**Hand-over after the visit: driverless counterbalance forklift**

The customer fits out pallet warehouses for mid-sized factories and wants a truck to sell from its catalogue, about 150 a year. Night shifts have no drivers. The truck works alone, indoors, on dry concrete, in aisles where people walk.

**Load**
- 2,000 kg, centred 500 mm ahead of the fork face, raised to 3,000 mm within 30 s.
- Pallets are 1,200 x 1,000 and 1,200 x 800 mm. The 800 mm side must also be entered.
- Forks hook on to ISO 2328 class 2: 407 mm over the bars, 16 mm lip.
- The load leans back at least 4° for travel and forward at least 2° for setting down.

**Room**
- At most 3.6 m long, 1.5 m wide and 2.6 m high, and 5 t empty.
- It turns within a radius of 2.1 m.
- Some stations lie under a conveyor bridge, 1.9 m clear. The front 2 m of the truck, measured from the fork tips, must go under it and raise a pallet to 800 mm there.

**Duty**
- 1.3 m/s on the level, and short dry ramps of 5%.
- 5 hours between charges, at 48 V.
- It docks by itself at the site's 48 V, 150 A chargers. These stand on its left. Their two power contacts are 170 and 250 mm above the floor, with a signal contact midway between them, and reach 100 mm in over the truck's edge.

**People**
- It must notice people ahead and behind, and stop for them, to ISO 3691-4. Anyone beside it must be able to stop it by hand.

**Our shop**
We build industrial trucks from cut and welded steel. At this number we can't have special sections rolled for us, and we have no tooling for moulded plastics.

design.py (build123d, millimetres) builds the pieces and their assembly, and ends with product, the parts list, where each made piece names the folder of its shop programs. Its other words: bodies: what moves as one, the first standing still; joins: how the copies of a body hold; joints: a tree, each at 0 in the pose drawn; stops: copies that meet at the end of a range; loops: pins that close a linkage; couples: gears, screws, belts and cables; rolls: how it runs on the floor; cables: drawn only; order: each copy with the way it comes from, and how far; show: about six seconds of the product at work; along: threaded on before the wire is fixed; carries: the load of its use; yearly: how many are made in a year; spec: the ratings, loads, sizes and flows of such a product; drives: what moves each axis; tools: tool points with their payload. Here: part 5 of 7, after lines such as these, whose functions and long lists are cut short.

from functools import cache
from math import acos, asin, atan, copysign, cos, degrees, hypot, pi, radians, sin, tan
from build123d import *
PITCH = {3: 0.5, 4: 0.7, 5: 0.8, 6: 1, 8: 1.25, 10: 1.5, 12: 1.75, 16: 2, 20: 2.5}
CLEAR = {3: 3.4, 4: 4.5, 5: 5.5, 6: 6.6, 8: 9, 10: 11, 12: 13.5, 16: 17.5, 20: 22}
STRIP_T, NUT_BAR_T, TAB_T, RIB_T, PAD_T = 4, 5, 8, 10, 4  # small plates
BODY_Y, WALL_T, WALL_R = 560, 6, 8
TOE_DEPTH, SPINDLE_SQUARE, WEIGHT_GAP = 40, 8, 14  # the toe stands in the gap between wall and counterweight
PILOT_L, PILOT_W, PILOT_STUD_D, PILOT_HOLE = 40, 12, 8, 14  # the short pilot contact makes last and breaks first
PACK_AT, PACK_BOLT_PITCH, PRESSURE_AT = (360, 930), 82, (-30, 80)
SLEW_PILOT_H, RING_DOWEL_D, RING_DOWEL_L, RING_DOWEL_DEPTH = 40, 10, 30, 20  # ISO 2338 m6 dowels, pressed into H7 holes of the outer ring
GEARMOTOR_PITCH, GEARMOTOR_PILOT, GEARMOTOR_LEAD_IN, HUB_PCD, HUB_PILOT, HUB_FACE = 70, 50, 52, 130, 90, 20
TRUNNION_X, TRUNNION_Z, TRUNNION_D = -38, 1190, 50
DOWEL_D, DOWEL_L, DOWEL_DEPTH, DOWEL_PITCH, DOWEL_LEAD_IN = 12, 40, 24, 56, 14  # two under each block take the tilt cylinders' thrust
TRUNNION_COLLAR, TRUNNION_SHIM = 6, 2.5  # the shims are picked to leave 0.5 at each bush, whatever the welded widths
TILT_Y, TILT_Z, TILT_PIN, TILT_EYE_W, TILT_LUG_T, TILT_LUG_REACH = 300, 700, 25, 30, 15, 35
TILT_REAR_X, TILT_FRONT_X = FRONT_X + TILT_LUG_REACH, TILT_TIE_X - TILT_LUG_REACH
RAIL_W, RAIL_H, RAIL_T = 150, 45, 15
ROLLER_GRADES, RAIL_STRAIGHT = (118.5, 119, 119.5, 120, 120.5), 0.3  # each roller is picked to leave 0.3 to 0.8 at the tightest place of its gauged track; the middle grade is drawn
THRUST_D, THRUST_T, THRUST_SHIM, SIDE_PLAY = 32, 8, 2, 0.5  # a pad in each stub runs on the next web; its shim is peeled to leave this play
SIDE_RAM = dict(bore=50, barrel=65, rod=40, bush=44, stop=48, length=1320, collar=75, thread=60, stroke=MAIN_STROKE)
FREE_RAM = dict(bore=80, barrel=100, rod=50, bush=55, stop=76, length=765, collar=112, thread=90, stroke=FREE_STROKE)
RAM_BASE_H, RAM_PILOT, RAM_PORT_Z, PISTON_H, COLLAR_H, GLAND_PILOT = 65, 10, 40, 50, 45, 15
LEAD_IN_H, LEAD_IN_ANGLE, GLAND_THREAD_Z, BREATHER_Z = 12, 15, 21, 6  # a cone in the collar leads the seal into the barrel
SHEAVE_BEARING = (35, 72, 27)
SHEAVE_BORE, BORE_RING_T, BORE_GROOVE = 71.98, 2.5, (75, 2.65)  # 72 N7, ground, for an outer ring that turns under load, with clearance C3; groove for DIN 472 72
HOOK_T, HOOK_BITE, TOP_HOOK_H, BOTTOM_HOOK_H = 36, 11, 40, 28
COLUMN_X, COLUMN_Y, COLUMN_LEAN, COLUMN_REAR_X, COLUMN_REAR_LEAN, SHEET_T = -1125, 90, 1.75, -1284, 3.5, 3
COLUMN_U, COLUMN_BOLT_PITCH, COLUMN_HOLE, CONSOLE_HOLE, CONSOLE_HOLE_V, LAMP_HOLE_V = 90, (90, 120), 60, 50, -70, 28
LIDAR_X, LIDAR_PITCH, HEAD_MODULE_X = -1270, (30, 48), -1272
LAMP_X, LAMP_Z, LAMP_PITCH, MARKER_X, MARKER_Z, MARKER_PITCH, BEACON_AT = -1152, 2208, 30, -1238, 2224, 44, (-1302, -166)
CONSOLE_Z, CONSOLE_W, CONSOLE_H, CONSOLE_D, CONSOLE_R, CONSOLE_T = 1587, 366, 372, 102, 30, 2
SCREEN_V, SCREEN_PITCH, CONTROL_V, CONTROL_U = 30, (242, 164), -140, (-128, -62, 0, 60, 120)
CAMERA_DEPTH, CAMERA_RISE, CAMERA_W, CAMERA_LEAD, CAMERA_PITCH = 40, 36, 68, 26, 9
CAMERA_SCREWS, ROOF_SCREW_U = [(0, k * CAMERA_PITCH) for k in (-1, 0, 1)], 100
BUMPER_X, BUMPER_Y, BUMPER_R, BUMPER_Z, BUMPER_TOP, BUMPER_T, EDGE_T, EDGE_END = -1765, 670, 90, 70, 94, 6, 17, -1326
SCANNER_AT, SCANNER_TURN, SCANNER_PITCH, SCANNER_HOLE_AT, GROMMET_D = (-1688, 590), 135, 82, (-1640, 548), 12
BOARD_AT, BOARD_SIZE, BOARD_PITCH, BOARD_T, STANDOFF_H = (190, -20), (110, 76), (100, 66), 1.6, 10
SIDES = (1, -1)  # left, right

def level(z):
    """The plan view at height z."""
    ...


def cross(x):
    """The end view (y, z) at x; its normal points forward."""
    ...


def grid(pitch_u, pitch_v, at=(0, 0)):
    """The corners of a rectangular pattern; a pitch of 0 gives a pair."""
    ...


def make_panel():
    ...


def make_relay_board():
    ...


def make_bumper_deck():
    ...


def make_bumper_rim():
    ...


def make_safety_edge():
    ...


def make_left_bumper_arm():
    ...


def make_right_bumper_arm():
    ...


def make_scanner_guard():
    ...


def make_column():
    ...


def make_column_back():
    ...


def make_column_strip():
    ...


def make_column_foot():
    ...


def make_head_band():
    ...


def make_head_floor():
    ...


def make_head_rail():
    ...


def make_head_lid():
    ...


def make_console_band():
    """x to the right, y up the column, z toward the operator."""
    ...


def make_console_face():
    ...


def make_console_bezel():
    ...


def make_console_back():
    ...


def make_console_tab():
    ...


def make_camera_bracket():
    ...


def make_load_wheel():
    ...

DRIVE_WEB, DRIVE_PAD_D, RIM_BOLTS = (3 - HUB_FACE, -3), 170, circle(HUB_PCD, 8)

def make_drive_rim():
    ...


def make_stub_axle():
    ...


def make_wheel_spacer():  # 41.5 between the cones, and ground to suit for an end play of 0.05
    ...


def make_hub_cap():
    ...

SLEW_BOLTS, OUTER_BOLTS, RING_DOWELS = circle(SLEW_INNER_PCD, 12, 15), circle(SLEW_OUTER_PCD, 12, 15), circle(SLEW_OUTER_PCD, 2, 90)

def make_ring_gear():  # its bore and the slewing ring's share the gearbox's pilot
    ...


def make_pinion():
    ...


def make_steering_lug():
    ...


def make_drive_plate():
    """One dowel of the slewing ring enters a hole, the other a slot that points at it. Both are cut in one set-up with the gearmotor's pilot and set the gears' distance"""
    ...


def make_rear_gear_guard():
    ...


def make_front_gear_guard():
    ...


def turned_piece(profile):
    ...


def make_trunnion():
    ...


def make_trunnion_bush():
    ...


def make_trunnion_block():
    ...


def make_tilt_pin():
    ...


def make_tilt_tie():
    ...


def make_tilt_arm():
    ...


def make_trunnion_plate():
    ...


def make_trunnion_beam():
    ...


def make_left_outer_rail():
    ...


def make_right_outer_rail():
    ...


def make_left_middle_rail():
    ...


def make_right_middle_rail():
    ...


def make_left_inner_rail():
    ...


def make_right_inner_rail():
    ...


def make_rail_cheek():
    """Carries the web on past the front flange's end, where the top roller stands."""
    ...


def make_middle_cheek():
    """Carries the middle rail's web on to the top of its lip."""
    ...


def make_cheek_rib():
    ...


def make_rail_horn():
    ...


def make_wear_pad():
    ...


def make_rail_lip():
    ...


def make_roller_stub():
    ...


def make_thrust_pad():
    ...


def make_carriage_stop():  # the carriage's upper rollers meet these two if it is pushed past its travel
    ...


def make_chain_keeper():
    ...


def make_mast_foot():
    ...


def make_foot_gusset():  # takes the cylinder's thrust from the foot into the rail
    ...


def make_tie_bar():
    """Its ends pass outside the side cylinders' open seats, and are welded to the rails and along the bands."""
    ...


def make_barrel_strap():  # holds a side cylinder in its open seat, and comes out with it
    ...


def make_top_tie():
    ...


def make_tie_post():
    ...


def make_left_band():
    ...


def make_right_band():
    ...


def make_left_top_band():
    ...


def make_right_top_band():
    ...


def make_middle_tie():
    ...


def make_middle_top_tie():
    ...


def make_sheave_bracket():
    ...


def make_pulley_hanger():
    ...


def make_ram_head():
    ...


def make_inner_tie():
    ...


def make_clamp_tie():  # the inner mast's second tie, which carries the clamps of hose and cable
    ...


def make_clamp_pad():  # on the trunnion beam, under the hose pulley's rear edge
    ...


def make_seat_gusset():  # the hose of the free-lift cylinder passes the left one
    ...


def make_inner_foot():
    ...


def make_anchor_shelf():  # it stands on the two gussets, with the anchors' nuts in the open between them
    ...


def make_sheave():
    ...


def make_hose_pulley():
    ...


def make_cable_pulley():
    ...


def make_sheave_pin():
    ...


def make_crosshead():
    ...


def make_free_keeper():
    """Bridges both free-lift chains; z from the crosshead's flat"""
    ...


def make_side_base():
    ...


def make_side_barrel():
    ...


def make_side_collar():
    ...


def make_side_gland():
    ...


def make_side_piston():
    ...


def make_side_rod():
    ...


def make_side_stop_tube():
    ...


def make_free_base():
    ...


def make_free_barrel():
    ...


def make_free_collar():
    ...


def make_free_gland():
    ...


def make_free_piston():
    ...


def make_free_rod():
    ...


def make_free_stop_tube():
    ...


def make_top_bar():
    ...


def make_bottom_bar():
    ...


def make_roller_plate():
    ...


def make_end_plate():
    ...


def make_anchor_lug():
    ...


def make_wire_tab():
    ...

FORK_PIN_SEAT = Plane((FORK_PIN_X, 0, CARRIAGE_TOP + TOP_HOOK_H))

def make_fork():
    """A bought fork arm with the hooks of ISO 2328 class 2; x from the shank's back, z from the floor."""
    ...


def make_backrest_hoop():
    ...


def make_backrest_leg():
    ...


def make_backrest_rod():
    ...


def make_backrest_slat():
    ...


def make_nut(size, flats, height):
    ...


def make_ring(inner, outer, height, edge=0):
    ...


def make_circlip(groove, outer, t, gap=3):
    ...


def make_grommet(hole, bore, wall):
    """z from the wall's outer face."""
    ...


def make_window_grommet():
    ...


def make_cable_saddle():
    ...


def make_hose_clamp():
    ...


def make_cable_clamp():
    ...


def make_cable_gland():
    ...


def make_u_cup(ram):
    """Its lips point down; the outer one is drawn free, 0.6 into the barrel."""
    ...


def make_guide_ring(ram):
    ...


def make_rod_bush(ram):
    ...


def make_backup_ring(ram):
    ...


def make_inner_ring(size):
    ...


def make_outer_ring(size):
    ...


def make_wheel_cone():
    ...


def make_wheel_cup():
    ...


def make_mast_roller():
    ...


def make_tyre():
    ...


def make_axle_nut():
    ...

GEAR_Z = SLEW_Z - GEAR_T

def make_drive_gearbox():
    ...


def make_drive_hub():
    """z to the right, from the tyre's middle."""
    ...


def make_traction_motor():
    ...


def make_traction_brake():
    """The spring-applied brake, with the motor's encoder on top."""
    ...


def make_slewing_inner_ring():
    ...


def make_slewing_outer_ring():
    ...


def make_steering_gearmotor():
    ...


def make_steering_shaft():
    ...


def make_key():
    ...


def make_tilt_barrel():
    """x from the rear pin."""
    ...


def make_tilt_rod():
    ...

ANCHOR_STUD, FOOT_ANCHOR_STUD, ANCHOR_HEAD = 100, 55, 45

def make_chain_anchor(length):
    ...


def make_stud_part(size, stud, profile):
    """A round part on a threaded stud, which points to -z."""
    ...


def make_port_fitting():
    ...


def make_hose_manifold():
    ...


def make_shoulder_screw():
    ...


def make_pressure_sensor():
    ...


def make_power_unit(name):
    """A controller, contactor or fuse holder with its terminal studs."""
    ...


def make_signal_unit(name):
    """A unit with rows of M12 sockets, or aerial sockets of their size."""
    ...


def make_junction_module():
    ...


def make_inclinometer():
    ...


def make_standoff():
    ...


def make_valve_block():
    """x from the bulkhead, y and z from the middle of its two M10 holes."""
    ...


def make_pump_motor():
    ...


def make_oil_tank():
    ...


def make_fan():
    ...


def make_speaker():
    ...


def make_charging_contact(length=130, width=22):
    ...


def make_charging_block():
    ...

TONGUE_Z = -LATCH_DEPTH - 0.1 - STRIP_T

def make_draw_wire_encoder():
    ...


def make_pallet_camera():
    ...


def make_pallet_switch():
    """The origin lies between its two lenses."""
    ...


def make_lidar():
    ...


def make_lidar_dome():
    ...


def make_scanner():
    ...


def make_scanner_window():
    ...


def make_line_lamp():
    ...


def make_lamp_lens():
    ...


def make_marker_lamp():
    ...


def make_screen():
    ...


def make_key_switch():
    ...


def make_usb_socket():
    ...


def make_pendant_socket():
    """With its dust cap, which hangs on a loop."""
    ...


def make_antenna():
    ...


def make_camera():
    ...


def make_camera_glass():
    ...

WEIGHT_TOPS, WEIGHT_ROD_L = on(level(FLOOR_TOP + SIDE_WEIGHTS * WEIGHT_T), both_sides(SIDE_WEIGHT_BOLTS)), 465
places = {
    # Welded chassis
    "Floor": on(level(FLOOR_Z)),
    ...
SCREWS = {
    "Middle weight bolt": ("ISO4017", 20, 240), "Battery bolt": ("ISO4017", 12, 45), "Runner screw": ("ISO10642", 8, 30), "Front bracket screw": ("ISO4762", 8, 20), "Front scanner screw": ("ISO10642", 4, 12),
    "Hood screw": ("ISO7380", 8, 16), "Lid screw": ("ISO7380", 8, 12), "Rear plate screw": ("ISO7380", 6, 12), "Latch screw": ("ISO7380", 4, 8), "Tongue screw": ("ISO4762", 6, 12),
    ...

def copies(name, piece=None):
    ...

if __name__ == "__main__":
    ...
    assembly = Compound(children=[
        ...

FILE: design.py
        *copies("Front scanner", make_scanner()),  # Front scanner
        *copies("Front scanner window", make_scanner_window()),  # Front scanner window
        *copies("Front scanner screw"),  # Front scanner screw
        *copies("Stub axle", make_stub_axle()),  # Stub axle
        *copies("Axle bolt"),  # Axle bolt
        *copies("Load wheel", make_load_wheel()),  # Load wheel
        *copies("Wheel spacer", make_wheel_spacer()),  # Wheel spacer
        *copies("Tyre", make_tyre()),  # Tyre
        *copies("Wheel bearing cone", make_wheel_cone()),  # Wheel bearing cone
        *copies("Wheel bearing cup", make_wheel_cup()),  # Wheel bearing cup
        *copies("Wheel seal", make_ring(80, 110, 10, 1)),  # Wheel seal
        *copies("Axle nut", make_axle_nut()),  # Axle nut
        *copies("Hub cap", make_hub_cap()),  # Hub cap
        *copies("Hub cap screw"),  # Hub cap screw
        *copies("Drive gearbox", make_drive_gearbox()),  # Drive gearbox
        *copies("Traction motor", make_traction_motor()),  # Traction motor
        *copies("Traction brake", make_traction_brake()),  # Traction brake
        *copies("Drive hub", make_drive_hub()),  # Drive hub
        *copies("Drive rim", make_drive_rim()),  # Drive rim
        *copies("Rim bolt"),  # Rim bolt
        *copies("Ring gear", make_ring_gear()),  # Ring gear
        *copies("Slewing inner ring", make_slewing_inner_ring()),  # Slewing inner ring
        *copies("Slewing outer ring", make_slewing_outer_ring()),  # Slewing outer ring
        *copies("Inner ring screw"),  # Inner ring screw
        *copies("Steering lug", make_steering_lug()),  # Steering lug
        *copies("Lug screw"),  # Lug screw
        *copies("Drive plate", make_drive_plate()),  # Drive plate
        *copies("Ring dowel", make_ring(0, RING_DOWEL_D, RING_DOWEL_L)),  # Ring dowel
        *copies("Outer ring screw"),  # Outer ring screw
        *copies("Drive plate bolt"),  # Drive plate bolt
        *copies("Rear gear guard", make_rear_gear_guard()),  # Rear gear guard
        *copies("Front gear guard", make_front_gear_guard()),  # Front gear guard
        *copies("Gear guard screw"),  # Gear guard screw
        *copies("Steering gearmotor", make_steering_gearmotor()),  # Steering gearmotor
        *copies("Gearmotor screw"),  # Gearmotor screw
        *copies("Steering shaft", make_steering_shaft()),  # Steering shaft
        *copies("Pinion", make_pinion()),  # Pinion
        *copies("Pinion key", make_key()),  # Pinion key
        *copies("Pinion washer", make_ring(9, 36, 3)),  # Pinion washer
        *copies("Pinion screw"),  # Pinion screw
        *copies("Valve block", make_valve_block()),  # Valve block
        *copies("Pump motor", make_pump_motor()),  # Pump motor
        *copies("Oil tank", make_oil_tank()),  # Oil tank
        *copies("Pressure sensor", make_pressure_sensor()),  # Pressure sensor
        *copies("Pack bolt"),  # Pack bolt
        *copies("Window grommet", make_window_grommet()),  # Window grommet
        *copies("Cable saddle", make_cable_saddle()),  # Cable saddle
        *copies("Saddle screw"),  # Saddle screw
        *copies("Panel", make_panel()),  # Panel
        *copies("Panel bolt"),  # Panel bolt
        *copies("Traction controller", make_power_unit("Traction controller")),  # Traction controller
        *copies("Pump controller", make_power_unit("Pump controller")),  # Pump controller
        *copies("Steering controller", make_power_unit("Steering controller")),  # Steering controller
        *copies("Main contactor", make_power_unit("Main contactor")),  # Main contactor
        *copies("Main fuse", make_power_unit("Main fuse")),  # Main fuse
        *copies("Control fuse", make_power_unit("Control fuse")),  # Control fuse
        *copies("Key fuse", make_power_unit("Key fuse")),  # Key fuse
        *copies("Fuse block", make_power_unit("Fuse block")),  # Fuse block
        *copies("Steering fuse", make_power_unit("Steering fuse")),  # Steering fuse
        *copies("Converter", make_power_unit("Converter")),  # Converter
        *copies("Navigation controller", make_signal_unit("Navigation controller")),  # Navigation controller
        *copies("Safety controller", make_signal_unit("Safety controller")),  # Safety controller
        *copies("Radio switch", make_signal_unit("Radio switch")),  # Radio switch
        *copies("Unit screw"),  # Unit screw
        *copies("Standoff", make_standoff()),  # Standoff
        *copies("Relay board", make_relay_board()),  # Relay board
        *copies("Board screw"),  # Board screw
        *copies("Fan", make_fan()),  # Fan
        *copies("Fan screw"),  # Fan screw
        *copies("Speaker", make_speaker()),  # Speaker
        *copies("Speaker screw"),  # Speaker screw
        *copies("Charging block", make_charging_block()),  # Charging block
        *copies("Charging contact", make_charging_contact()),  # Charging contact
        *copies("Pilot contact", make_charging_contact(PILOT_L, PILOT_W)),  # Pilot contact
        *copies("Charging screw"),  # Charging screw
        *copies("Stop button base", make_stud_part(22, 40, [(56, 0), (56, 3), (30, 3), (30, 14), (0, 14)])),  # Stop button base
        *copies("Stop button", turned_piece([(0, 14), (28, 14), (28, 26), (42, 28), (42, 40, 4), (0, 40)])),  # Stop button
        *copies("Bumper deck", make_bumper_deck()),  # Bumper deck
        *copies("Bumper rim", make_bumper_rim()),  # Bumper rim
        *copies("Safety edge", make_safety_edge()),  # Safety edge
        *copies("Left bumper arm", make_left_bumper_arm()),  # Left bumper arm
        *copies("Right bumper arm", make_right_bumper_arm()),  # Right bumper arm
        *copies("Bumper bolt"),  # Bumper bolt
        *copies("Bumper grommet", make_grommet(GROMMET_D, 7, BUMPER_T)),  # Bumper grommet
        *copies("Scanner guard", make_scanner_guard()),  # Scanner guard
        *copies("Guard screw"),  # Guard screw
        *copies("Scanner", make_scanner()),  # Scanner
        *copies("Scanner window", make_scanner_window()),  # Scanner window
        *copies("Scanner screw"),  # Scanner screw
        *copies("Column", make_column()),  # Column
        *copies("Head band", make_head_band()),  # Head band
        *copies("Head lid", make_head_lid()),  # Head lid
        *copies("Column back", make_column_back()),  # Column back
        *copies("Column strip", make_column_strip()),  # Column strip
        *copies("Column foot", make_column_foot()),  # Column foot
        *copies("Column bolt"),  # Column bolt
        *copies("Column grommet", make_grommet(COLUMN_HOLE, COLUMN_HOLE - 6, WALL_T + TAB_T)),  # Column grommet
        *copies("Head floor", make_head_floor()),  # Head floor
        *copies("Head module", make_junction_module()),  # Head module
        *copies("Head module screw"),  # Head module screw
        *copies("Head rail", make_head_rail()),  # Head rail
        *copies("Head screw"),  # Head screw
        *copies("Lidar", make_lidar()),  # Lidar
        *copies("Lidar dome", make_lidar_dome()),  # Lidar dome
        *copies("Lidar screw"),  # Lidar screw
        *copies("Line lamp", make_line_lamp()),  # Line lamp
        *copies("Lamp lens", make_lamp_lens()),  # Lamp lens
        *copies("Lamp screw"),  # Lamp screw
        *copies("Lamp grommet", make_grommet(GROMMET_D, 7, SHEET_T)),  # Lamp grommet
        *copies("Marker lamp", make_marker_lamp()),  # Marker lamp
        *copies("Marker screw"),  # Marker screw
        *copies("Beacon base", make_stud_part(22, 14, [(50, 0), (50, 28), (0, 28)])),  # Beacon base
        *copies("Beacon", turned_piece([(0, 28), (50, 28), (50, 60, 4), (0, 60)])),  # Beacon
        *copies("Console back", make_console_back()),  # Console back
        *copies("Console band", make_console_band()),  # Console band
        *copies("Console bolt"),  # Console bolt
        *copies("Console grommet", make_grommet(CONSOLE_HOLE, CONSOLE_HOLE - 6, SHEET_T + WALL_T)),  # Console grommet
        *copies("Console tab", make_console_tab()),  # Console tab
        *copies("Console screw"),  # Console screw
        *copies("Console face", make_console_face()),  # Console face
        *copies("Console bezel", make_console_bezel()),  # Console bezel
        *copies("Screen", make_screen()),  # Screen
        *copies("Screen screw"),  # Screen screw
        *copies("Key switch", make_key_switch()),  # Key switch
        *copies("Start button", make_stud_part(22, 24, [(30, 0), (30, 20, 2), (0, 20)])),  # Start button
        *copies("USB socket", make_usb_socket()),  # USB socket
        *copies("Reset button", make_stud_part(22, 24, [(40, 0), (40, 3), (26, 3), (26, 6), (0, 6)])),  # Reset button
        *copies("Pendant socket", make_pendant_socket()),  # Pendant socket
        *copies("Panel nut", make_nut(22, 27, 5)),  # Panel nut
        *copies("Antenna", make_antenna()),  # Antenna
        *copies("Antenna nut", make_nut(8, 13, 4)),  # Antenna nut
        *copies("Camera grommet", make_grommet(GROMMET_D, 7, CONSOLE_T)),  # Camera grommet
        *copies("Camera bracket", make_camera_bracket()),  # Camera bracket
        *copies("Bracket screw"),  # Bracket screw
        *copies("Bracket nut", make_nut(4, 7, 3.2)),  # Bracket nut
        *copies("Camera", make_camera()),  # Camera
        *copies("Camera glass", make_camera_glass()),  # Camera glass
        *copies("Camera screw"),  # Camera screw
        *copies("Trunnion", make_trunnion()),  # Trunnion
        *copies("Trunnion shim", make_ring(TRUNNION_D, 62, TRUNNION_SHIM)),  # Trunnion shim
        *copies("Trunnion bush", make_trunnion_bush()),  # Trunnion bush
        *copies("Trunnion block", make_trunnion_block()),  # Trunnion block
        *copies("Block dowel", make_ring(0, DOWEL_D, DOWEL_L)),  # Block dowel
        *copies("Block bolt"),  # Block bolt
        *copies("Grease nipple", make_stud_part(6, 6, [(8, 0), (8, 4), (4, 5), (4, 8), (6.5, 9.5), (4, 13), (0, 13)])),  # Grease nipple
        *copies("Tilt barrel", make_tilt_barrel()),  # Tilt barrel
        *copies("Tilt rod", make_tilt_rod()),  # Tilt rod
        *copies("Tilt pin", make_tilt_pin()),  # Tilt pin
        *copies("Tilt circlip", make_circlip(23.9, 31, 1.2)),  # Tilt circlip
        *copies("Left outer rail", make_left_outer_rail()),  # Left outer rail
        *copies("Left middle rail", make_left_middle_rail()),  # Left middle rail
        *copies("Left inner rail", make_left_inner_rail()),  # Left inner rail
        *copies("Right outer rail", make_right_outer_rail()),  # Right outer rail
        *copies("Right middle rail", make_right_middle_rail()),  # Right middle rail
        *copies("Right inner rail", make_right_inner_rail()),  # Right inner rail
        *copies("Rail cheek", make_rail_cheek()),  # Rail cheek
        *copies("Rail horn", make_rail_horn()),  # Rail horn
        *copies("Wear pad", make_wear_pad()),  # Wear pad
        *copies("Pad screw"),  # Pad screw
        *copies("Mast foot", make_mast_foot()),  # Mast foot
        *copies("Foot gusset", make_foot_gusset()),  # Foot gusset
        *copies("Tilt tie", make_tilt_tie()),  # Tilt tie
        *copies("Tilt arm", make_tilt_arm()),  # Tilt arm
        *copies("Trunnion plate", make_trunnion_plate()),  # Trunnion plate
        *copies("Trunnion beam", make_trunnion_beam()),  # Trunnion beam
        *copies("Tie bar", make_tie_bar()),  # Tie bar
        *copies("Top tie", make_top_tie()),  # Top tie
        *copies("Tie post", make_tie_post()),  # Tie post
        *copies("Left band", make_left_band()),  # Left band
        *copies("Right band", make_right_band()),  # Right band
        *copies("Left top band", make_left_top_band()),  # Left top band
        *copies("Right top band", make_right_top_band()),  # Right top band
        *copies("Hose manifold", make_hose_manifold()),  # Hose manifold
        *copies("Manifold screw"),  # Manifold screw
        *copies("Height encoder", make_draw_wire_encoder()),  # Height encoder
        *copies("Encoder screw"),  # Encoder screw
        *copies("Inclinometer", make_inclinometer()),  # Inclinometer
        *copies("Inclinometer screw"),  # Inclinometer screw
        *copies("Mast switch", make_stud_part(12, RAIL_T, [(18, 0), (18, 4), (12, 4), (12, 24), (0, 24)])),  # Mast switch
        *copies("Rail lip", make_rail_lip()),  # Rail lip
        *copies("Middle cheek", make_middle_cheek()),  # Middle cheek
        *copies("Cheek rib", make_cheek_rib()),  # Cheek rib
        *copies("Middle tie", make_middle_tie()),  # Middle tie
        *copies("Middle top tie", make_middle_top_tie()),  # Middle top tie
        *copies("Sheave bracket", make_sheave_bracket()),  # Sheave bracket
        *copies("Pulley hanger", make_pulley_hanger()),  # Pulley hanger
        *copies("Ram head", make_ram_head()),  # Ram head
        *copies("Inner tie", make_inner_tie()),  # Inner tie
        *copies("Clamp tie", make_clamp_tie()),  # Clamp tie
        *copies("Seat gusset", make_seat_gusset()),  # Seat gusset
        *copies("Clamp pad", make_clamp_pad()),  # Clamp pad
        *copies("Hose clamp", make_hose_clamp()),  # Hose clamp
        *copies("Cable clamp", make_cable_clamp()),  # Cable clamp
        *copies("Clamp screw"),  # Clamp screw
        *copies("Inner foot", make_inner_foot()),  # Inner foot
        *copies("Anchor shelf", make_anchor_shelf()),  # Anchor shelf
        *copies("Roller stub", make_roller_stub()),  # Roller stub
        *copies("Mast roller", make_mast_roller()),  # Mast roller
        *copies("Thrust shim", make_ring(CLEAR[6], THRUST_D - 2, THRUST_SHIM)),  # Thrust shim
        *copies("Thrust pad", make_thrust_pad()),  # Thrust pad
        *copies("Thrust screw"),  # Thrust screw
        *copies("Carriage stop", make_carriage_stop()),  # Carriage stop
        *copies("Carriage stop screw"),  # Carriage stop screw
        *copies("Side base", make_side_base()),  # Side base
        *copies("Side barrel", make_side_barrel()),  # Side barrel
        *copies("Side collar", make_side_collar()),  # Side collar
        *copies("Side gland", make_side_gland()),  # Side gland
        *copies("Side rod bush", make_rod_bush(SIDE_RAM)),  # Side rod bush
        *copies("Side wiper", make_ring(SIDE_RAM["rod"], SIDE_RAM["rod"] + 8, 6)),  # Side wiper
        *copies("Side piston", make_side_piston()),  # Side piston
        *copies("Side piston seal", make_u_cup(SIDE_RAM)),  # Side piston seal
        *copies("Side backup ring", make_backup_ring(SIDE_RAM)),  # Side backup ring
        *copies("Side guide ring", make_guide_ring(SIDE_RAM)),  # Side guide ring
        *copies("Side rod", make_side_rod()),  # Side rod
        *copies("Side stop tube", make_side_stop_tube()),  # Side stop tube
        *copies("Free base", make_free_base()),  # Free base
        *copies("Free barrel", make_free_barrel()),  # Free barrel
        *copies("Free collar", make_free_collar()),  # Free collar
        *copies("Free gland", make_free_gland()),  # Free gland
        *copies("Free rod bush", make_rod_bush(FREE_RAM)),  # Free rod bush
        *copies("Free wiper", make_ring(FREE_RAM["rod"], FREE_RAM["rod"] + 8, 6)),  # Free wiper
        *copies("Free piston", make_free_piston()),  # Free piston
        *copies("Free piston seal", make_u_cup(FREE_RAM)),  # Free piston seal
        *copies("Free backup ring", make_backup_ring(FREE_RAM)),  # Free backup ring
        *copies("Free guide ring", make_guide_ring(FREE_RAM)),  # Free guide ring
        *copies("Free rod", make_free_rod()),  # Free rod
        *copies("Free stop tube", make_free_stop_tube()),  # Free stop tube
        *copies("Port fitting", make_port_fitting()),  # Port fitting
        *copies("Breather", make_stud_part(5, 5, [(8, 0), (8, 4), (5, 9), (0, 9)])),  # Breather
        *copies("Ram foot bolt"),  # Ram foot bolt
        *copies("Barrel strap", make_barrel_strap()),  # Barrel strap
        *copies("Strap screw"),  # Strap screw
        *copies("Ram head bolt"),  # Ram head bolt
        *copies("Crosshead", make_crosshead()),  # Crosshead
        *copies("Crosshead screw"),  # Crosshead screw
        *copies("Free keeper", make_free_keeper()),  # Free keeper
        *copies("Keeper screw"),  # Keeper screw
        *copies("Cable pulley", make_cable_pulley()),  # Cable pulley
        *copies("Pulley screw", make_shoulder_screw()),  # Pulley screw
        *copies("Chain keeper", make_chain_keeper()),  # Chain keeper
        *copies("Sheave", make_sheave()),  # Sheave
        *copies("Hose pulley", make_hose_pulley()),  # Hose pulley
        *copies("Sheave pin", make_sheave_pin()),  # Sheave pin
        *copies("Sheave bearing inner", make_inner_ring(SHEAVE_BEARING)),  # Sheave bearing inner
        *copies("Sheave bearing outer", make_outer_ring(SHEAVE_BEARING)),  # Sheave bearing outer
        *copies("Sheave circlip", make_circlip(33, 42, 1.5)),  # Sheave circlip
        *copies("Bore circlip", make_circlip(65, BORE_GROOVE[0], BORE_RING_T, gap=12)),  # Bore circlip
        *copies("Chain anchor", make_chain_anchor(ANCHOR_STUD)),  # Chain anchor
        *copies("Foot anchor", make_chain_anchor(FOOT_ANCHOR_STUD)),  # Foot anchor
        *copies("Anchor nut", make_nut(16, 24, 14.8)),  # Anchor nut
        *copies("Anchor locknut", make_nut(16, 24, 8)),  # Anchor locknut
        *copies("Top bar", make_top_bar()),  # Top bar
        *copies("Bottom bar", make_bottom_bar()),  # Bottom bar
        *copies("Roller plate", make_roller_plate()),  # Roller plate
        *copies("End plate", make_end_plate()),  # End plate
        *copies("Anchor lug", make_anchor_lug()),  # Anchor lug
        *copies("Wire tab", make_wire_tab()),  # Wire tab
        *copies("Lug gland", make_cable_gland()),  # Lug gland
        *copies("Pallet switch", make_pallet_switch()),  # Pallet switch
        *copies("Pallet switch screw"),  # Pallet switch screw
        *copies("Pallet camera", make_pallet_camera()),  # Pallet camera
        *copies("Pallet camera screw"),  # Pallet camera screw
        *copies("Fork", make_fork()),  # Fork
        *copies("Fork pin", make_stud_part(12, 48, [(16, 0), (16, 5), (10, 5), (10, 12), (18, 14), (18, 22, 3), (0, 22)])),  # Fork pin
        *copies("Backrest hoop", make_backrest_hoop()),  # Backrest hoop
        *copies("Backrest leg", make_backrest_leg()),  # Backrest leg
        *copies("Backrest rod", make_backrest_rod()),  # Backrest rod
        *copies("Backrest slat", make_backrest_slat()),  # Backrest slat
        *copies("Backrest screw"),  # Backrest screw
    ])


# ---------------------------------------------------------------- pieces

S235, S355, C45, ALLOY, IRON, ACETAL = "mild steel S235", "structural steel S355", "steel C45", "alloy steel 42CrMo4", "ductile iron", "acetal (POM)"
VIOLET, GREY, BLACK, STEEL = "#655db3", "#626262 paint", "black plastic", "zinc steel"


def made(material, finish, *names):
    return {name: {"folder": name.lower().replace(" ", "_"), "material": material, "finish": finish} for name in names}


def bought(title, finish, grams, *threads, material="steel", **more):
    return {"bought": title, "finish": finish, "material": material, "grams": grams, **({"threads": sum(threads, [])} if threads else {}), **more}


def thread(size, points, depth, plane=Plane.XY, pitch=None, male=False):
    end = lambda point, z: [round(v, 3) for v in plane.from_local_coords((*point, z))]
    return [{"male": male, "d": size, "pitch": pitch or PITCH[size], "from": end(point, 0), "to": end(point, depth)} for point in points]


def stud(size, length, pitch=None):
    return thread(size, [(0, 0)], -length, pitch=pitch, male=True)


DRIVE_UNIT = "wheel drive unit: induction motor 48 V 6.5 kW, helical-bevel gearbox 30:1, spring brake 24 V 45 N m, encoder with a second, safe channel"
STEER_UNIT = "steering servo 48 V 1 kW with planetary gearbox 35:1 and safe absolute encoder"
POWER_PACK = "hydraulic power pack 48 V 7.5 kW, 20 l/min, 18 MPa, with relief set to 16.5 MPa, check, proportional lowering, tilt and load-holding valves"
TILT_RAM = "hydraulic cylinder 50/28 x 72, double-acting, eyes 25"
SLEWING_RING, WHEEL_RACE, SHEAVE_RACE = "four-point slewing bearing 224 x 350 x 50, sealed", "tapered roller bearing 32212", "double-row ball bearing 3207-2RS C3"
LATCH_UNIT = "flush quarter-turn latch with lock, detent and 8 mm square"
SCANNER, LIDAR, CAMERA_UNIT = "safety laser scanner 270 degrees 24 V 4 W", "3D lidar 360 degrees 24 V 7 W", "LED work light with camera 24 V 6 W"

LINE_LAMP, BEACON_UNIT, STOP_UNIT, CHARGE_UNIT = "red line warning lamp 24 V 5 W", "signal lamp 50 mm 24 V 2 W", "emergency stop button 22 mm, 2 NC", "charging contact plate 48 V 150 A with pilot contact"

pieces = {
    **made(S235, GREY, "Floor", "Rear bulkhead", "Front bulkhead", "Drive cheek", "Sill", "Fender", "Rear strip", "Tower rib", "Lid tab", "Hood tab", "Fan boss", "Door stop", "Bumper post",
           "Side weight", "Lower weight", "Upper weight", "Box base", "Left box cover", "Right box cover", "Scanner guard", "Front bracket",
           "Column", "Column back", "Column strip", "Column foot", "Head floor", "Head band", "Head rail", "Head lid", "Console back", "Console tab", "Console band", "Console face", "Console bezel", "Camera bracket",
           "Rear gear guard", "Front gear guard", "Hub cap", "Chain keeper", "Free keeper", "Barrel strap", "Clamp pad", "Backrest hoop", "Backrest leg", "Backrest rod", "Backrest slat"),
    **made(S235, f"{VIOLET} paint", "Left wall", "Right wall", "Left skirt", "Right skirt", "Post cap", "Deck", "Rear plate", "Door", "Door toe"),
    **made(S355, f"{VIOLET} paint", "Left post", "Right post"),
    **made(S235, STEEL, "Latch tongue"),
    **made(S355, GREY, "Mast support", "Lifting lug", "Tilt lug", "Drive plate", "Trunnion", "Trunnion block", "Left outer rail", "Right outer rail", "Left middle rail", "Right middle rail",
           "Left inner rail", "Right inner rail", "Rail cheek", "Rail horn", "Rail lip", "Mast foot", "Foot gusset", "Tilt tie", "Tilt arm", "Trunnion plate", "Trunnion beam", "Tie bar", "Top tie", "Tie post",
           "Left band", "Right band", "Left top band", "Right top band", "Middle tie", "Middle top tie", "Sheave bracket", "Sheave pin", "Pulley hanger", "Ram head", "Inner tie", "Inner foot", "Anchor shelf",
           "Side base", "Side barrel", "Side collar", "Free base", "Free barrel", "Free collar", "Top bar", "Bottom bar", "Roller plate", "End plate", "Anchor lug", "Wire tab",
           "Middle cheek", "Cheek rib", "Roller stub", "Carriage stop", "Steering lug", "Clamp tie", "Seat gusset", "Bumper deck", "Bumper rim", "Left bumper arm", "Right bumper arm"),
    **made(S355, "steel", "Side stop tube", "Free stop tube", "Wheel spacer"),
    **made(C45, "blackened steel", "Ring gear", "Tilt pin"),
    **made(C45, GREY, "Sheave", "Hose pulley", "Crosshead"),
    **made("hardened shaft steel", "steel", "Side rod", "Free rod"),
    **made(ALLOY, "blackened steel", "Stub axle", "Pinion"),
    **made(IRON, GREY, "Load wheel", "Drive rim", "Side gland", "Free gland"),
    **made(IRON, "cast iron", "Side piston", "Free piston"),
    **made("phosphor bronze", "bronze", "Trunnion bush", "Wear pad", "Thrust pad"),
    **made(ACETAL, BLACK, "Battery runner", "Cable pulley"),
    **made("aluminium 5052-H32", "aluminium", "Panel"),
    **made("ABS", f"{VIOLET} plastic", "Hood", "Lid"),
    **made("ABS", "#2b2b2b plastic", "Hood insert"),
    **made("FR4", "green plastic", "Relay board"),
    **{name: {"bought": f"{standard} M{size}x{length}"} for name, (standard, size, length) in SCREWS.items()},
    "Pulley screw": bought("shoulder screw ISO 7379 16 x 50, M12", "blackened steel", 125, stud(12, 18)),
    "Fork": bought("fork arm 122 x 40 x 1220, ISO 2328 class 2A with hooks, 1250 kg at 500, proof-tested to ISO 2330", GREY, 60000, thread(12, [(0, 0)], -TOP_HOOK_H, FORK_PIN_SEAT), material=ALLOY),
    "Weight rod": {"bought": f"ROD M20x{WEIGHT_ROD_L}"},
    "Block dowel": {"bought": f"ISO2338 {DOWEL_D}x{DOWEL_L}"},
    "Ring dowel": {"bought": f"ISO2338 {RING_DOWEL_D}x{RING_DOWEL_L}"},
    "Thrust shim": bought("laminated peel shim 6.6 x 30 x 2", "steel", 10),
    "Trunnion shim": bought("shim rings DIN 988 50 x 62, 2.5 in all", "steel", 20),
    "Runner sleeve": bought("spacer sleeve M12 x 15", STEEL, 12),
    "Tongue washer": {"bought": "ISO7089 M6"},
    "Bracket nut": {"bought": "ISO4032 M4"},
    "Weight nut": {"bought": "ISO4032 M20"},
    "Anchor nut": {"bought": "ISO4032 M16"},
    "Anchor locknut": {"bought": "ISO4035 M16"},
    "Antenna nut": {"bought": "ISO4035 M8"},
    "Panel nut": bought("panel nut M22 x 1.5", BLACK, 2, thread(22, [(0, 0)], 5, pitch=1.5), material="PA6"),
    "Side piston seal": bought("polyurethane U-cup piston seal 50 x 40 x 10, 40 MPa", "#2a6fb8 plastic", 7, material="rubber PU"),
    "Free piston seal": bought("polyurethane U-cup piston seal 80 x 70 x 10, 40 MPa", "#2a6fb8 plastic", 12, material="rubber PU"),
    "Side guide ring": bought("split guide ring 50 x 47 x 10, bronze-filled PTFE", "#6b4a2b plastic", 6, material="PTFE", flexible=True),
    "Free guide ring": bought("split guide ring 80 x 77 x 10, bronze-filled PTFE", "#6b4a2b plastic", 10, material="PTFE", flexible=True),
    "Side rod bush": bought("PTFE-lined plain bush ISO 3547 40 x 44 x 25", "bronze", 50),
    "Free rod bush": bought("PTFE-lined plain bush ISO 3547 50 x 55 x 25", "bronze", 78),
    "Breather": bought("sintered breather M5", "bronze", 2, stud(5, 5), material="brass"),
    "Side backup ring": bought("split back-up ring for a bore of 50", "white plastic", 2, material="PTFE", flexible=True),
    "Free backup ring": bought("split back-up ring for a bore of 80", "white plastic", 4, material="PTFE", flexible=True),
    "Side wiper": bought("rod wiper 40 x 48 x 6", "black rubber", 4, material="rubber NBR"),
    "Free wiper": bought("rod wiper 50 x 58 x 6", "black rubber", 5, material="rubber NBR"),
    "Box grommet": bought("cable sleeve grommet for a hole of 25", "black rubber", 12, material="rubber EPDM"),
    "Lug gland": bought("cable gland M16 x 1.5 with strain relief, for 5 to 9", "chrome", 20, stud(16, 12, 1.5), material="brass"),
    "Hose clamp": bought("twin clamp DIN 3015 for a hose of 14 and a cable of 6, with rubber insert and cover plate", BLACK, 60, material="PA6"),
    "Cable clamp": bought("clamp for a cable of 6, with rubber insert", BLACK, 20, material="PA6"),
    "Bumper grommet": bought("cable grommet for a hole of 12 in a wall of 6", "black rubber", 1, material="rubber EPDM"),
    "Camera grommet": bought("cable grommet for a hole of 12 in a wall of 2", "black rubber", 1, material="rubber EPDM"),
    "Lamp grommet": bought("cable grommet for a hole of 12 in a wall of 3", "black rubber", 1, material="rubber EPDM"),
    "Column grommet": bought("cable grommet for a hole of 60", "black rubber", 14, material="rubber EPDM"),
    "Console grommet": bought("cable grommet for a hole of 50", "black rubber", 9, material="rubber EPDM"),
    "Window grommet": bought("rubber edge strip for a plate of 15", "black rubber", 35, material="rubber EPDM"),
    "Cable saddle": bought("clamping saddle for two cables", BLACK, 14, material="PA6"),
    "Hood sleeve": bought("compression limiter sleeve M8 x 5.5", STEEL, 2),
    "Lid sleeve": bought("compression limiter sleeve M8 x 4", STEEL, 1),
    "Wheel seal": bought("radial shaft seal 80 x 110 x 10", "black rubber", 70, material="rubber NBR"),
    "Wheel bearing cone": bought(WHEEL_RACE, "steel", 750),
    "Wheel bearing cup": bought(WHEEL_RACE, "steel", 420),
    "Sheave bearing inner": bought(SHEAVE_RACE, "steel", 220),
    "Sheave bearing outer": bought(SHEAVE_RACE, "steel", 220),
    "Mast roller": bought(f"sealed mast roller bearing 45 x 119.5 x 29, graded {ROLLER_GRADES[0]} to {ROLLER_GRADES[-1]} in steps of 0.5", GREY, 1900),
    "Sheave circlip": bought("circlip DIN 471 35 x 1.5", "blackened steel", 5, material="spring steel", flexible=True),
    "Bore circlip": bought("circlip DIN 472 72 x 2.5", "blackened steel", 18, material="spring steel", flexible=True),
    "Tilt circlip": bought("circlip DIN 471 25 x 1.2", "blackened steel", 2, material="spring steel", flexible=True),
    "Axle nut": bought("shaft nut KMK 11, M55 x 2, with integral lock", STEEL, 170, thread(55, [(0, 0)], 13, pitch=2)),
    "Tyre": bought("press-on polyurethane tyre 400 x 180 x 305 on a steel band", "#f5ac0c plastic", 17000, material="polyurethane on steel"),
    "Drive gearbox": bought(DRIVE_UNIT, GREY, 48000, thread(10, SLEW_BOLTS, -28, level(GEAR_Z))),
    "Drive hub": bought(DRIVE_UNIT, "steel", 8500, thread(16, RIM_BOLTS, -25, level(-HUB_FACE))),
    "Traction motor": bought(DRIVE_UNIT, "aluminium", 45000),
    "Traction brake": bought(DRIVE_UNIT, "black paint", 5000),
    "Slewing inner ring": bought(SLEWING_RING, "steel", 8500),
    "Slewing outer ring": bought(SLEWING_RING, "steel", 10500, thread(10, OUTER_BOLTS, 45, level(5))),
    "Steering gearmotor": bought(STEER_UNIT, "black paint", 8000),
    "Steering shaft": bought(STEER_UNIT, "steel", 400, thread(8, [(0, 0)], 21, level(1))),
    "Pinion key": bought("parallel key DIN 6885 A 8 x 7 x 40", "steel", 17),
    "Pinion washer": bought("shaft end washer 9 x 36 x 3", STEEL, 22),
    "Valve block": bought(POWER_PACK, "aluminium", 9000, thread(10, grid(PACK_BOLT_PITCH, 0), -20, cross(0)), thread(14, [PRESSURE_AT], -15, level(30), 1.5)),
    "Pressure sensor": bought("safety pressure transducer 25 MPa, two channels, PL d, M14 x 1.5, 24 V", "steel", 90, stud(14, 12, 1.5), material="stainless steel 304"),
    "Pump motor": bought(POWER_PACK, "black paint", 36000),
    "Oil tank": bought(POWER_PACK, "#e8e4d4 plastic", 16000, material="HDPE"),
    "Tilt barrel": bought(TILT_RAM, GREY, 3200),
    "Tilt rod": bought(TILT_RAM, "chrome", 1400),
    "Hose manifold": bought("hydraulic manifold with three couplers G3/8, 25 MPa", GREY, 1000),
    "Port fitting": bought("hose-burst valve fitting M16 x 1.5 with bonded seal, 25 MPa", STEEL, 55, stud(16, 10, 1.5)),
    "Grease nipple": bought("grease nipple DIN 71412 M6", STEEL, 3, stud(6, 6)),
    "Chain anchor": bought("leaf chain anchor bolt M16 for BL 546", "blackened steel", 270, stud(16, ANCHOR_STUD)),
    "Foot anchor": bought("leaf chain anchor bolt M16 for BL 546, short", "blackened steel", 200, stud(16, FOOT_ANCHOR_STUD)),
    "Fork pin": bought("spring-loaded fork latch pin 12, screw-in", STEEL, 60, stud(12, 40)),
    "Battery": bought("lithium iron phosphate battery 48 V 300 Ah with fuse, protection board, thermistors, CAN and pilot sockets, SB350 plug and a fused SB175 charging port with its own contactor", "#30343a paint", 250000),
    "Traction controller": bought("AC motor controller 48 V 350 A", "black paint", 2800),
    "Pump controller": bought("AC motor controller 48 V 350 A", "black paint", 2800),
    "Steering controller": bought("servo drive 48 V 70 A", "black paint", 900),
    "Main contactor": bought("contactor 48 V 400 A, coil 24 V, with mirror contact", BLACK, 900),
    "Main fuse": bought("fuse ANL 300 A 80 V in holder", BLACK, 200),
    "Control fuse": bought("bolt-down fuse 30 A 58 V in holder", BLACK, 60),
    "Key fuse": bought("fuse 5 A 58 V in holder", BLACK, 40),
    "Fuse block": bought("fuse block 32 V with negative bus, six blade fuses: 4, 3, 3, 5, 1 and 1 A", BLACK, 180),
    "Steering fuse": bought("bolt-down fuse 50 A 58 V in holder", BLACK, 60),
    "Converter": bought("DC converter 48 V to 24 V 20 A with current limit and remote switch input", "aluminium", 1100),
    "Navigation controller": bought("navigation controller 24 V 25 W", "#3a3f46 paint", 1500),
    "Safety controller": bought("safety logic controller with speed monitor 24 V 6 W", "#f2c400 plastic", 450),
    "Radio switch": bought("Ethernet switch with Wi-Fi client 24 V 8 W", "#3a3f46 paint", 500),
    "Junction module": bought("M12 safety input module, 8 ports, 24 V 2 W", "#f2c400 plastic", 300, material="PA6"),
    "Head module": bought("M12 output module, 8 ports, 24 V 2 W", BLACK, 300, material="PA6"),
    "Standoff": bought("standoff M3 x 10, male-female", "brass", 2, stud(3, 6), thread(3, [(0, 0)], -7, level(STANDOFF_H)), material="brass"),
    "Fan": bought("fan 120 x 38, 24 V 6 W", "white plastic", 260, material="PBT-GF30"),
    "Speaker": bought("warning speaker 8 ohm 15 W", BLACK, 450),
    "Charging block": bought(CHARGE_UNIT, BLACK, 400, material="PA6"),
    "Charging contact": bought(CHARGE_UNIT, "copper", 125, material="copper"),
    "Pilot contact": bought(CHARGE_UNIT, "copper", 30, material="copper"),
    "Door latch": bought(LATCH_UNIT, "white paint", 240),
    "Latch spindle": bought(LATCH_UNIT, "white paint", 40, thread(6, [(0, 0)], 11.9, level(TONGUE_Z + 0.1))),
    "Stop button base": bought(STOP_UNIT, "#f0d890 plastic", 45, stud(22, 16, 1.5), material="PA6"),
    "Stop button": bought(STOP_UNIT, "#e01010 plastic", 15, material="PA6"),
    "Safety edge": bought("self-adhesive rubber safety switch edge 17 x 24", "#585858 plastic", 900, material="rubber EPDM"),
    **dict.fromkeys(["Scanner", "Front scanner"], bought(SCANNER, "#707070 paint", 120, thread(4, grid(44, 0, (0, 21)), 9, cross(-33)), material="aluminium")),
    **dict.fromkeys(["Scanner window", "Front scanner window"], bought(SCANNER, "#2a2a2a plastic", 30, material="PC")),
    "Lidar": bought(LIDAR, "#d0d0d0 paint", 240, thread(3, grid(*LIDAR_PITCH), 6), material="aluminium"),
    "Lidar dome": bought(LIDAR, "#1414c8 plastic", 25, material="PC"),
    "Line lamp": bought(LINE_LAMP, "#2a2a2a paint", 330, thread(4, grid(LAMP_PITCH, 0), 9), material="aluminium"),
    "Lamp lens": bought(LINE_LAMP, "#c82828 plastic", 5, material="PC"),
    "Marker lamp": bought("LED turn lamp 24 V 3 W", "#c4c4c4 plastic", 90, thread(4, grid(MARKER_PITCH, 0), 7), material="PC"),
    "Beacon base": bought(BEACON_UNIT, "white plastic", 50, stud(22, 14, 1.5), material="PC"),
    "Beacon": bought(BEACON_UNIT, "#10d020 plastic", 30, material="PC"),
    "Screen": bought("touch panel 10.1 inch 24 V 10 W", "#3c3c3c plastic", 1000, thread(4, grid(*SCREEN_PITCH), 7), material="ABS"),
    "Key switch": bought("key switch 22 mm", "#8c8c8c paint", 60, stud(22, 24, 1.5)),
    "Start button": bought("push button 22 mm, lit", "white plastic", 35, stud(22, 24, 1.5), material="PA6"),
    "Reset button": bought("push button 22 mm with yellow collar", "#e8e020 plastic", 35, stud(22, 24, 1.5), material="PA6"),
    "USB socket": bought("panel socket USB 22 mm", "#484848 plastic", 25, stud(22, 24, 1.5), material="PA6"),
    "Pendant socket": bought("panel socket for the hand control 22 mm, with dust cap", "#8c8c8c paint", 40, stud(22, 24, 1.5)),
    "Antenna": bought("Wi-Fi antenna 2.4 and 5.8 GHz", "#585858 plastic", 30, stud(8, 12), material="ABS"),
    "Camera": bought(CAMERA_UNIT, "#585858 paint", 200, *[thread(4, CAMERA_SCREWS, -8 * s, cross(s * CAMERA_W / 2)) for s in SIDES], material="aluminium"),
    "Camera glass": bought(CAMERA_UNIT, "#c8c8c8 plastic", 3, material="PC"),
    "Pallet camera": bought("depth camera with a switch input 24 V 4 W", BLACK, 120, material="aluminium"),
    "Pallet switch": bought("photoelectric switch with background suppression, range 300 mm, 24 V", BLACK, 30, material="PBT-GF30"),
    "Inclinometer": bought("inclinometer 10 degrees each way, to 0.1 degree, 24 V", "aluminium", 150, material="aluminium"),
    "Height encoder": bought("safety draw-wire encoder 4 m, two channels, PL d, 24 V", "aluminium", 750, material="aluminium"),
    "Mast switch": bought("inductive switch M12 x 1 with lock nut, range 6 mm, 24 V", "chrome", 25, stud(12, RAIL_T, 1), material="brass"),
}
for kind, ram in (("Side", SIDE_RAM), ("Free", FREE_RAM)):
    pieces[f"{kind} collar"]["threads"] = thread(ram["thread"], [(0, 0)], COLLAR_H - 1 - GLAND_THREAD_Z, level(GLAND_THREAD_Z), 2)
    pieces[f"{kind} gland"]["threads"] = thread(ram["thread"], [(0, 0)], COLLAR_H - 5 - GLAND_THREAD_Z, level(GLAND_THREAD_Z), 2, True)
    pieces[f"{kind} piston"]["threads"] = thread(20, [(0, 0)], 25, level(PISTON_H + 5), male=True)
    pieces[f"{kind} rod"]["threads"] = thread(20, [(0, 0)], 34)


# ---------------------------------------------------------------- bodies and joins

def each(*names):
    """The copies of these pieces: all of them, or for (name, first, last) or (name, number) only those."""
    spans = [(n, 1, len(places[n])) if isinstance(n, str) else (n[0], n[1], n[-1]) for n in names]
    return [f"{name}-{k}" for name, first, last in spans for k in range(first, last + 1)]


def half(hand, *names):
    """The left (0) or right (1) copies of these pieces."""
    return [(name, hand * len(places[name]) // 2 + 1, (hand + 1) * len(places[name]) // 2) for name in names]


def handed(*names):
    return [f"{hand} {name}" for name in names for hand in ("Left", "Right")]


def joined(how, host, *guests):
    """Joins the copies of each guest, shared out in their order, to those of the host."""
    spread = lambda names: each(*names) if isinstance(names, list) else each(names)
    pairs = [(spread(guest), spread(host)) for guest in guests]
    return [[a[k * len(a) // count], b[k * len(b) // count], how] for a, b in pairs for count in [max(len(a), len(b))] for k in range(count)]


def rollers(first, last):
    return [(name, first, last) for name in ("Roller stub", "Mast roller", "Thrust shim", "Thrust pad", "Thrust screw")]


def cylinder(kind):
    return [f"{kind} {name}" for name in ("base", "barrel", "collar", "gland", "rod bush", "wiper")]


def plunger(kind):
    return [f"{kind} {name}" for name in ("piston", "piston seal", "backup ring", "guide ring", "rod", "stop tube")]


RAIL_TOPS, ANCHORS, SHEAVE_SEATS = ("Rail horn", "Wear pad", "Pad screw"), ("Chain anchor", "Anchor nut", "Anchor locknut"), ("Sheave bearing inner", "Sheave circlip")
HANDS, SHEAVE_NAMES = ("left", "right"), ("left main sheave", "right main sheave", "hose pulley", "left free sheave", "right free sheave")
SHEAVE_COPIES = [("Sheave", 1), ("Sheave", 2), ("Hose pulley", 1), ("Sheave", 3), ("Sheave", 4)]

bodies = {
    "frame": each("Floor"),
    **{f"{hand} wheel": each(("Tyre", k + 1), *half(k, "Load wheel", "Wheel bearing cup", "Wheel seal", "Hub cap", "Hub cap screw")) for k, hand in enumerate(HANDS)},
    **{f"{hand} door": each(*half(k, "Door", "Door toe", "Door latch", "Latch screw")) for k, hand in enumerate(HANDS)},
    **{f"{hand} latch": each(*half(k, "Latch spindle", "Latch tongue", "Tongue washer", "Tongue screw")) for k, hand in enumerate(HANDS)},
    "drive unit": each("Drive gearbox", "Traction motor", "Traction brake", "Ring gear", "Slewing inner ring", "Inner ring screw", "Steering lug", "Lug screw"),
    "drive wheel": each("Drive hub", "Drive rim", ("Tyre", 3), "Rim bolt"),
    "pinion": each("Steering shaft", "Pinion", "Pinion key", "Pinion washer", "Pinion screw"),
    "outer mast": each(*handed("outer rail", "band", "top band"), *half(0, *RAIL_TOPS), *half(1, "Tilt lug", "Tilt pin", "Tilt circlip"), *rollers(1, 2), *cylinder("Side"),
                       "Rail cheek", "Mast foot", "Foot gusset", "Tilt tie", "Tilt arm", "Trunnion plate", "Trunnion beam", "Trunnion", "Trunnion shim", "Tie bar", "Top tie", "Tie post", "Hose manifold", "Manifold screw",
                       "Height encoder", "Encoder screw", "Inclinometer", "Inclinometer screw", "Mast switch", "Barrel strap", "Strap screw", "Clamp pad", ("Hose clamp", 1),
                       *[(name, 1, 2) for name in ("Port fitting", "Breather", "Ram foot bolt", "Clamp screw", *ANCHORS)]),
    "middle mast": each(*handed("middle rail"), *half(1, *RAIL_TOPS), *half(0, "Rail lip"), *rollers(3, 6), *plunger("Side"), "Middle tie", "Middle top tie", "Sheave bracket", "Pulley hanger", "Ram head", "Ram head bolt",
                        "Middle cheek", "Cheek rib", "Chain keeper", "Sheave pin", *[(name, 1, 3) for name in SHEAVE_SEATS]),
    "inner mast": each(*handed("inner rail"), *half(1, "Rail lip"), *rollers(7, 8), *cylinder("Free"), "Inner tie", "Inner foot", "Anchor shelf", "Carriage stop", "Carriage stop screw",
                       ("Port fitting", 3), ("Breather", 3), ("Ram foot bolt", 3), *[(name, 3, 4) for name in ANCHORS], "Foot anchor", *[(name, 7, 8) for name in ANCHORS[1:]],
                       "Clamp tie", "Seat gusset", ("Hose clamp", 2), "Cable clamp", ("Clamp screw", 3, 5)),
    "free ram": each(*plunger("Free"), "Crosshead", "Crosshead screw", "Free keeper", "Keeper screw", "Pulley screw", *[(name, 4, 5) for name in SHEAVE_SEATS]),
    "carriage": each("Top bar", "Bottom bar", "Roller plate", "End plate", "Anchor lug", "Wire tab", *rollers(9, 12), *[(name, 5, 6) for name in ANCHORS], "Pallet camera", "Pallet camera screw",
                     "Pallet switch", "Pallet switch screw", "Lug gland", "Fork", "Fork pin", "Backrest hoop", "Backrest leg", "Backrest rod", "Backrest slat", "Backrest screw"),
    **{name: each(wheel, ("Sheave bearing outer", k), ("Bore circlip", k)) for k, (name, wheel) in enumerate(zip(SHEAVE_NAMES, SHEAVE_COPIES), 1)},
    "cable pulley": each("Cable pulley"),
    **{f"{hand} tilt {part}": each((f"Tilt {part}", k)) for k, hand in enumerate(HANDS, 1) for part in ("barrel", "rod")},
}

joins = [
    *joined("weld", "Floor", "Rear bulkhead", "Front bulkhead", "Drive cheek", handed("wall"), "Bumper post", "Rear strip"),
    *joined("weld", "Rear bulkhead", "Drive cheek", "Lifting lug", handed("wall"), ("Lid tab", 1, 2)),
    *joined("weld", "Front bulkhead", "Mast support", handed("wall"), ("Lid tab", 3, 4), ("Tilt lug", 1, 4)),
    *joined("weld", handed("wall"), "Deck", handed("skirt"), handed("post"), "Sill", "Fan boss", "Door stop", ("Hood tab", 3, 4)),
    *joined("weld", "Deck", "Lifting lug", "Tower rib", ("Hood tab", 1, 2)),
    *joined("weld", "Mast support", "Fender", handed("post"), "Post cap"),
    *joined("weld", handed("post"), "Post cap", "Sill"),
    *joined("weld", handed("skirt"), "Rear strip"),
    *joined("weld", "Door", "Door toe"),
    *joined("weld", "Bumper deck", "Bumper rim", handed("bumper arm")),
    *joined("weld", "Bumper rim", handed("bumper arm")),
    *joined("glue", "Bumper rim", "Safety edge"),
    *joined("glue", "Hood", "Hood insert"),
    *joined("weld", "Column", "Column back", "Column foot", "Head floor"),
    *joined("weld", "Column back", "Column strip"),
    *joined("weld", "Head band", "Head floor", "Head rail"),
    *joined("weld", "Console back", "Console tab"),
    *joined("weld", "Console band", "Console face"),
    *joined("press", ["Load wheel", "Drive rim"], "Tyre"),
    *joined("press", "Load wheel", "Wheel bearing cup", "Wheel seal"),
    *joined("press", "Trunnion block", "Trunnion bush"),
    *joined("press", "Slewing outer ring", "Ring dowel"),
    *joined("glue", "Camera", "Camera glass"),
    *joined("weld", handed("outer rail"), "Rail cheek", ("Rail horn", 1, 2), "Mast foot", "Foot gusset", "Tilt arm", "Trunnion plate", "Tie bar", handed("band"), handed("top band")),
    *joined("weld", "Mast foot", "Foot gusset"),
    *joined("weld", ["Rail cheek", "Middle cheek"], "Rail horn", ("Roller stub", 1, 4)),
    *joined("weld", "Tilt tie", "Tilt arm", ("Tilt lug", 5, 8)),
    *joined("weld", "Trunnion plate", "Trunnion beam", "Trunnion"),
    *joined("weld", "Tie post", "Tie bar", "Top tie"),
    *joined("weld", "Top tie", "Rail cheek", handed("top band")),
    *joined("weld", "Tie bar", handed("band")),
    *joined("weld", handed("middle rail"), "Middle cheek", ("Rail horn", 3, 4), ("Roller stub", 5, 6), ("Rail lip", 1, 2), ("Middle tie", 1), ("Middle tie", 2), "Sheave bracket"),
    *joined("weld", "Sheave bracket", "Ram head", "Middle top tie", ("Rail horn", 3, 4)),
    *joined("weld", "Middle cheek", ("Rail lip", 1, 2), "Cheek rib"),
    *joined("weld", "Middle top tie", "Pulley hanger"),
    *joined("weld", ["Sheave bracket", "Pulley hanger"], "Sheave pin", "Chain keeper"),
    *joined("weld", handed("inner rail"), ("Rail lip", 3, 4), ("Roller stub", 7, 8), "Inner foot", ("Inner tie", 1), "Clamp tie", ("Inner tie", 2)),
    *joined("weld", ("Inner tie", 1), "Inner foot"),
    *joined("weld", "Seat gusset", "Inner foot", ("Inner tie", 1), "Clamp tie", "Anchor shelf"),
    *joined("weld", "Trunnion beam", "Clamp pad"),
    *joined("press", "Roller stub", "Mast roller"),
    *joined("press", SHEAVE_COPIES, "Sheave bearing outer"),
    *joined("snap", SHEAVE_COPIES, "Bore circlip"),
    *[join for kind in ("Side", "Free") for join in (*joined("weld", f"{kind} barrel", f"{kind} base", f"{kind} collar"), *joined("press", f"{kind} gland", f"{kind} wiper", f"{kind} rod bush"),
                                                       *joined("snap", f"{kind} piston", f"{kind} backup ring", f"{kind} guide ring"), *joined("rests", f"{kind} piston", f"{kind} stop tube"))],
    *[join for kind in ("Side", "Free") for join in joined("press", f"{kind} piston", f"{kind} piston seal")],  # the U-cup is stretched onto the root of its groove
    *joined("snap", "Tilt pin", "Tilt circlip"),
    *joined("snap", "Sheave pin", ("Sheave circlip", 1, 3)),
    *joined("snap", "Crosshead", ("Sheave circlip", 4, 5)),
    *joined("weld", "Top bar", "Roller plate", "End plate", "Anchor lug", "Wire tab"),
    *joined("weld", "Bottom bar", "Roller plate", "End plate"),
    *joined("weld", "Roller plate", ("Roller stub", 9, 12)),
    *joined("weld", "Backrest hoop", "Backrest leg", "Backrest rod", "Backrest slat"),
    *joined("weld", "Backrest rod", "Backrest slat"),
]


# ---------------------------------------------------------------- axes

def hinge(name, on_body, moves, at, axis, **more):
    return {"name": name, "type": "hinge", "on": on_body, "moves": moves, "at": list(at), "axis": list(axis), **more}


def slide(name, on_body, moves, at, axis, travel, **more):
    return {"name": name, "type": "slide", "on": on_body, "moves": moves, "at": list(at), "axis": list(axis), "range": travel, **more}


def tilt_stroke(angle):
    front = Vector(TILT_FRONT_X - TRUNNION_X, 0, TILT_Z - TRUNNION_Z).rotate(Axis.Y, angle) + Vector(TRUNNION_X - TILT_REAR_X, 0, TRUNNION_Z - TILT_Z)
    return round(front.length - (TILT_FRONT_X - TILT_REAR_X), 1)


DOOR_LEAN = round(degrees(asin((WALL_T + WEIGHT_GAP) / hypot(2 * WALL_T, TOE_DEPTH)) - atan(2 * WALL_T / TOE_DEPTH)), 1)
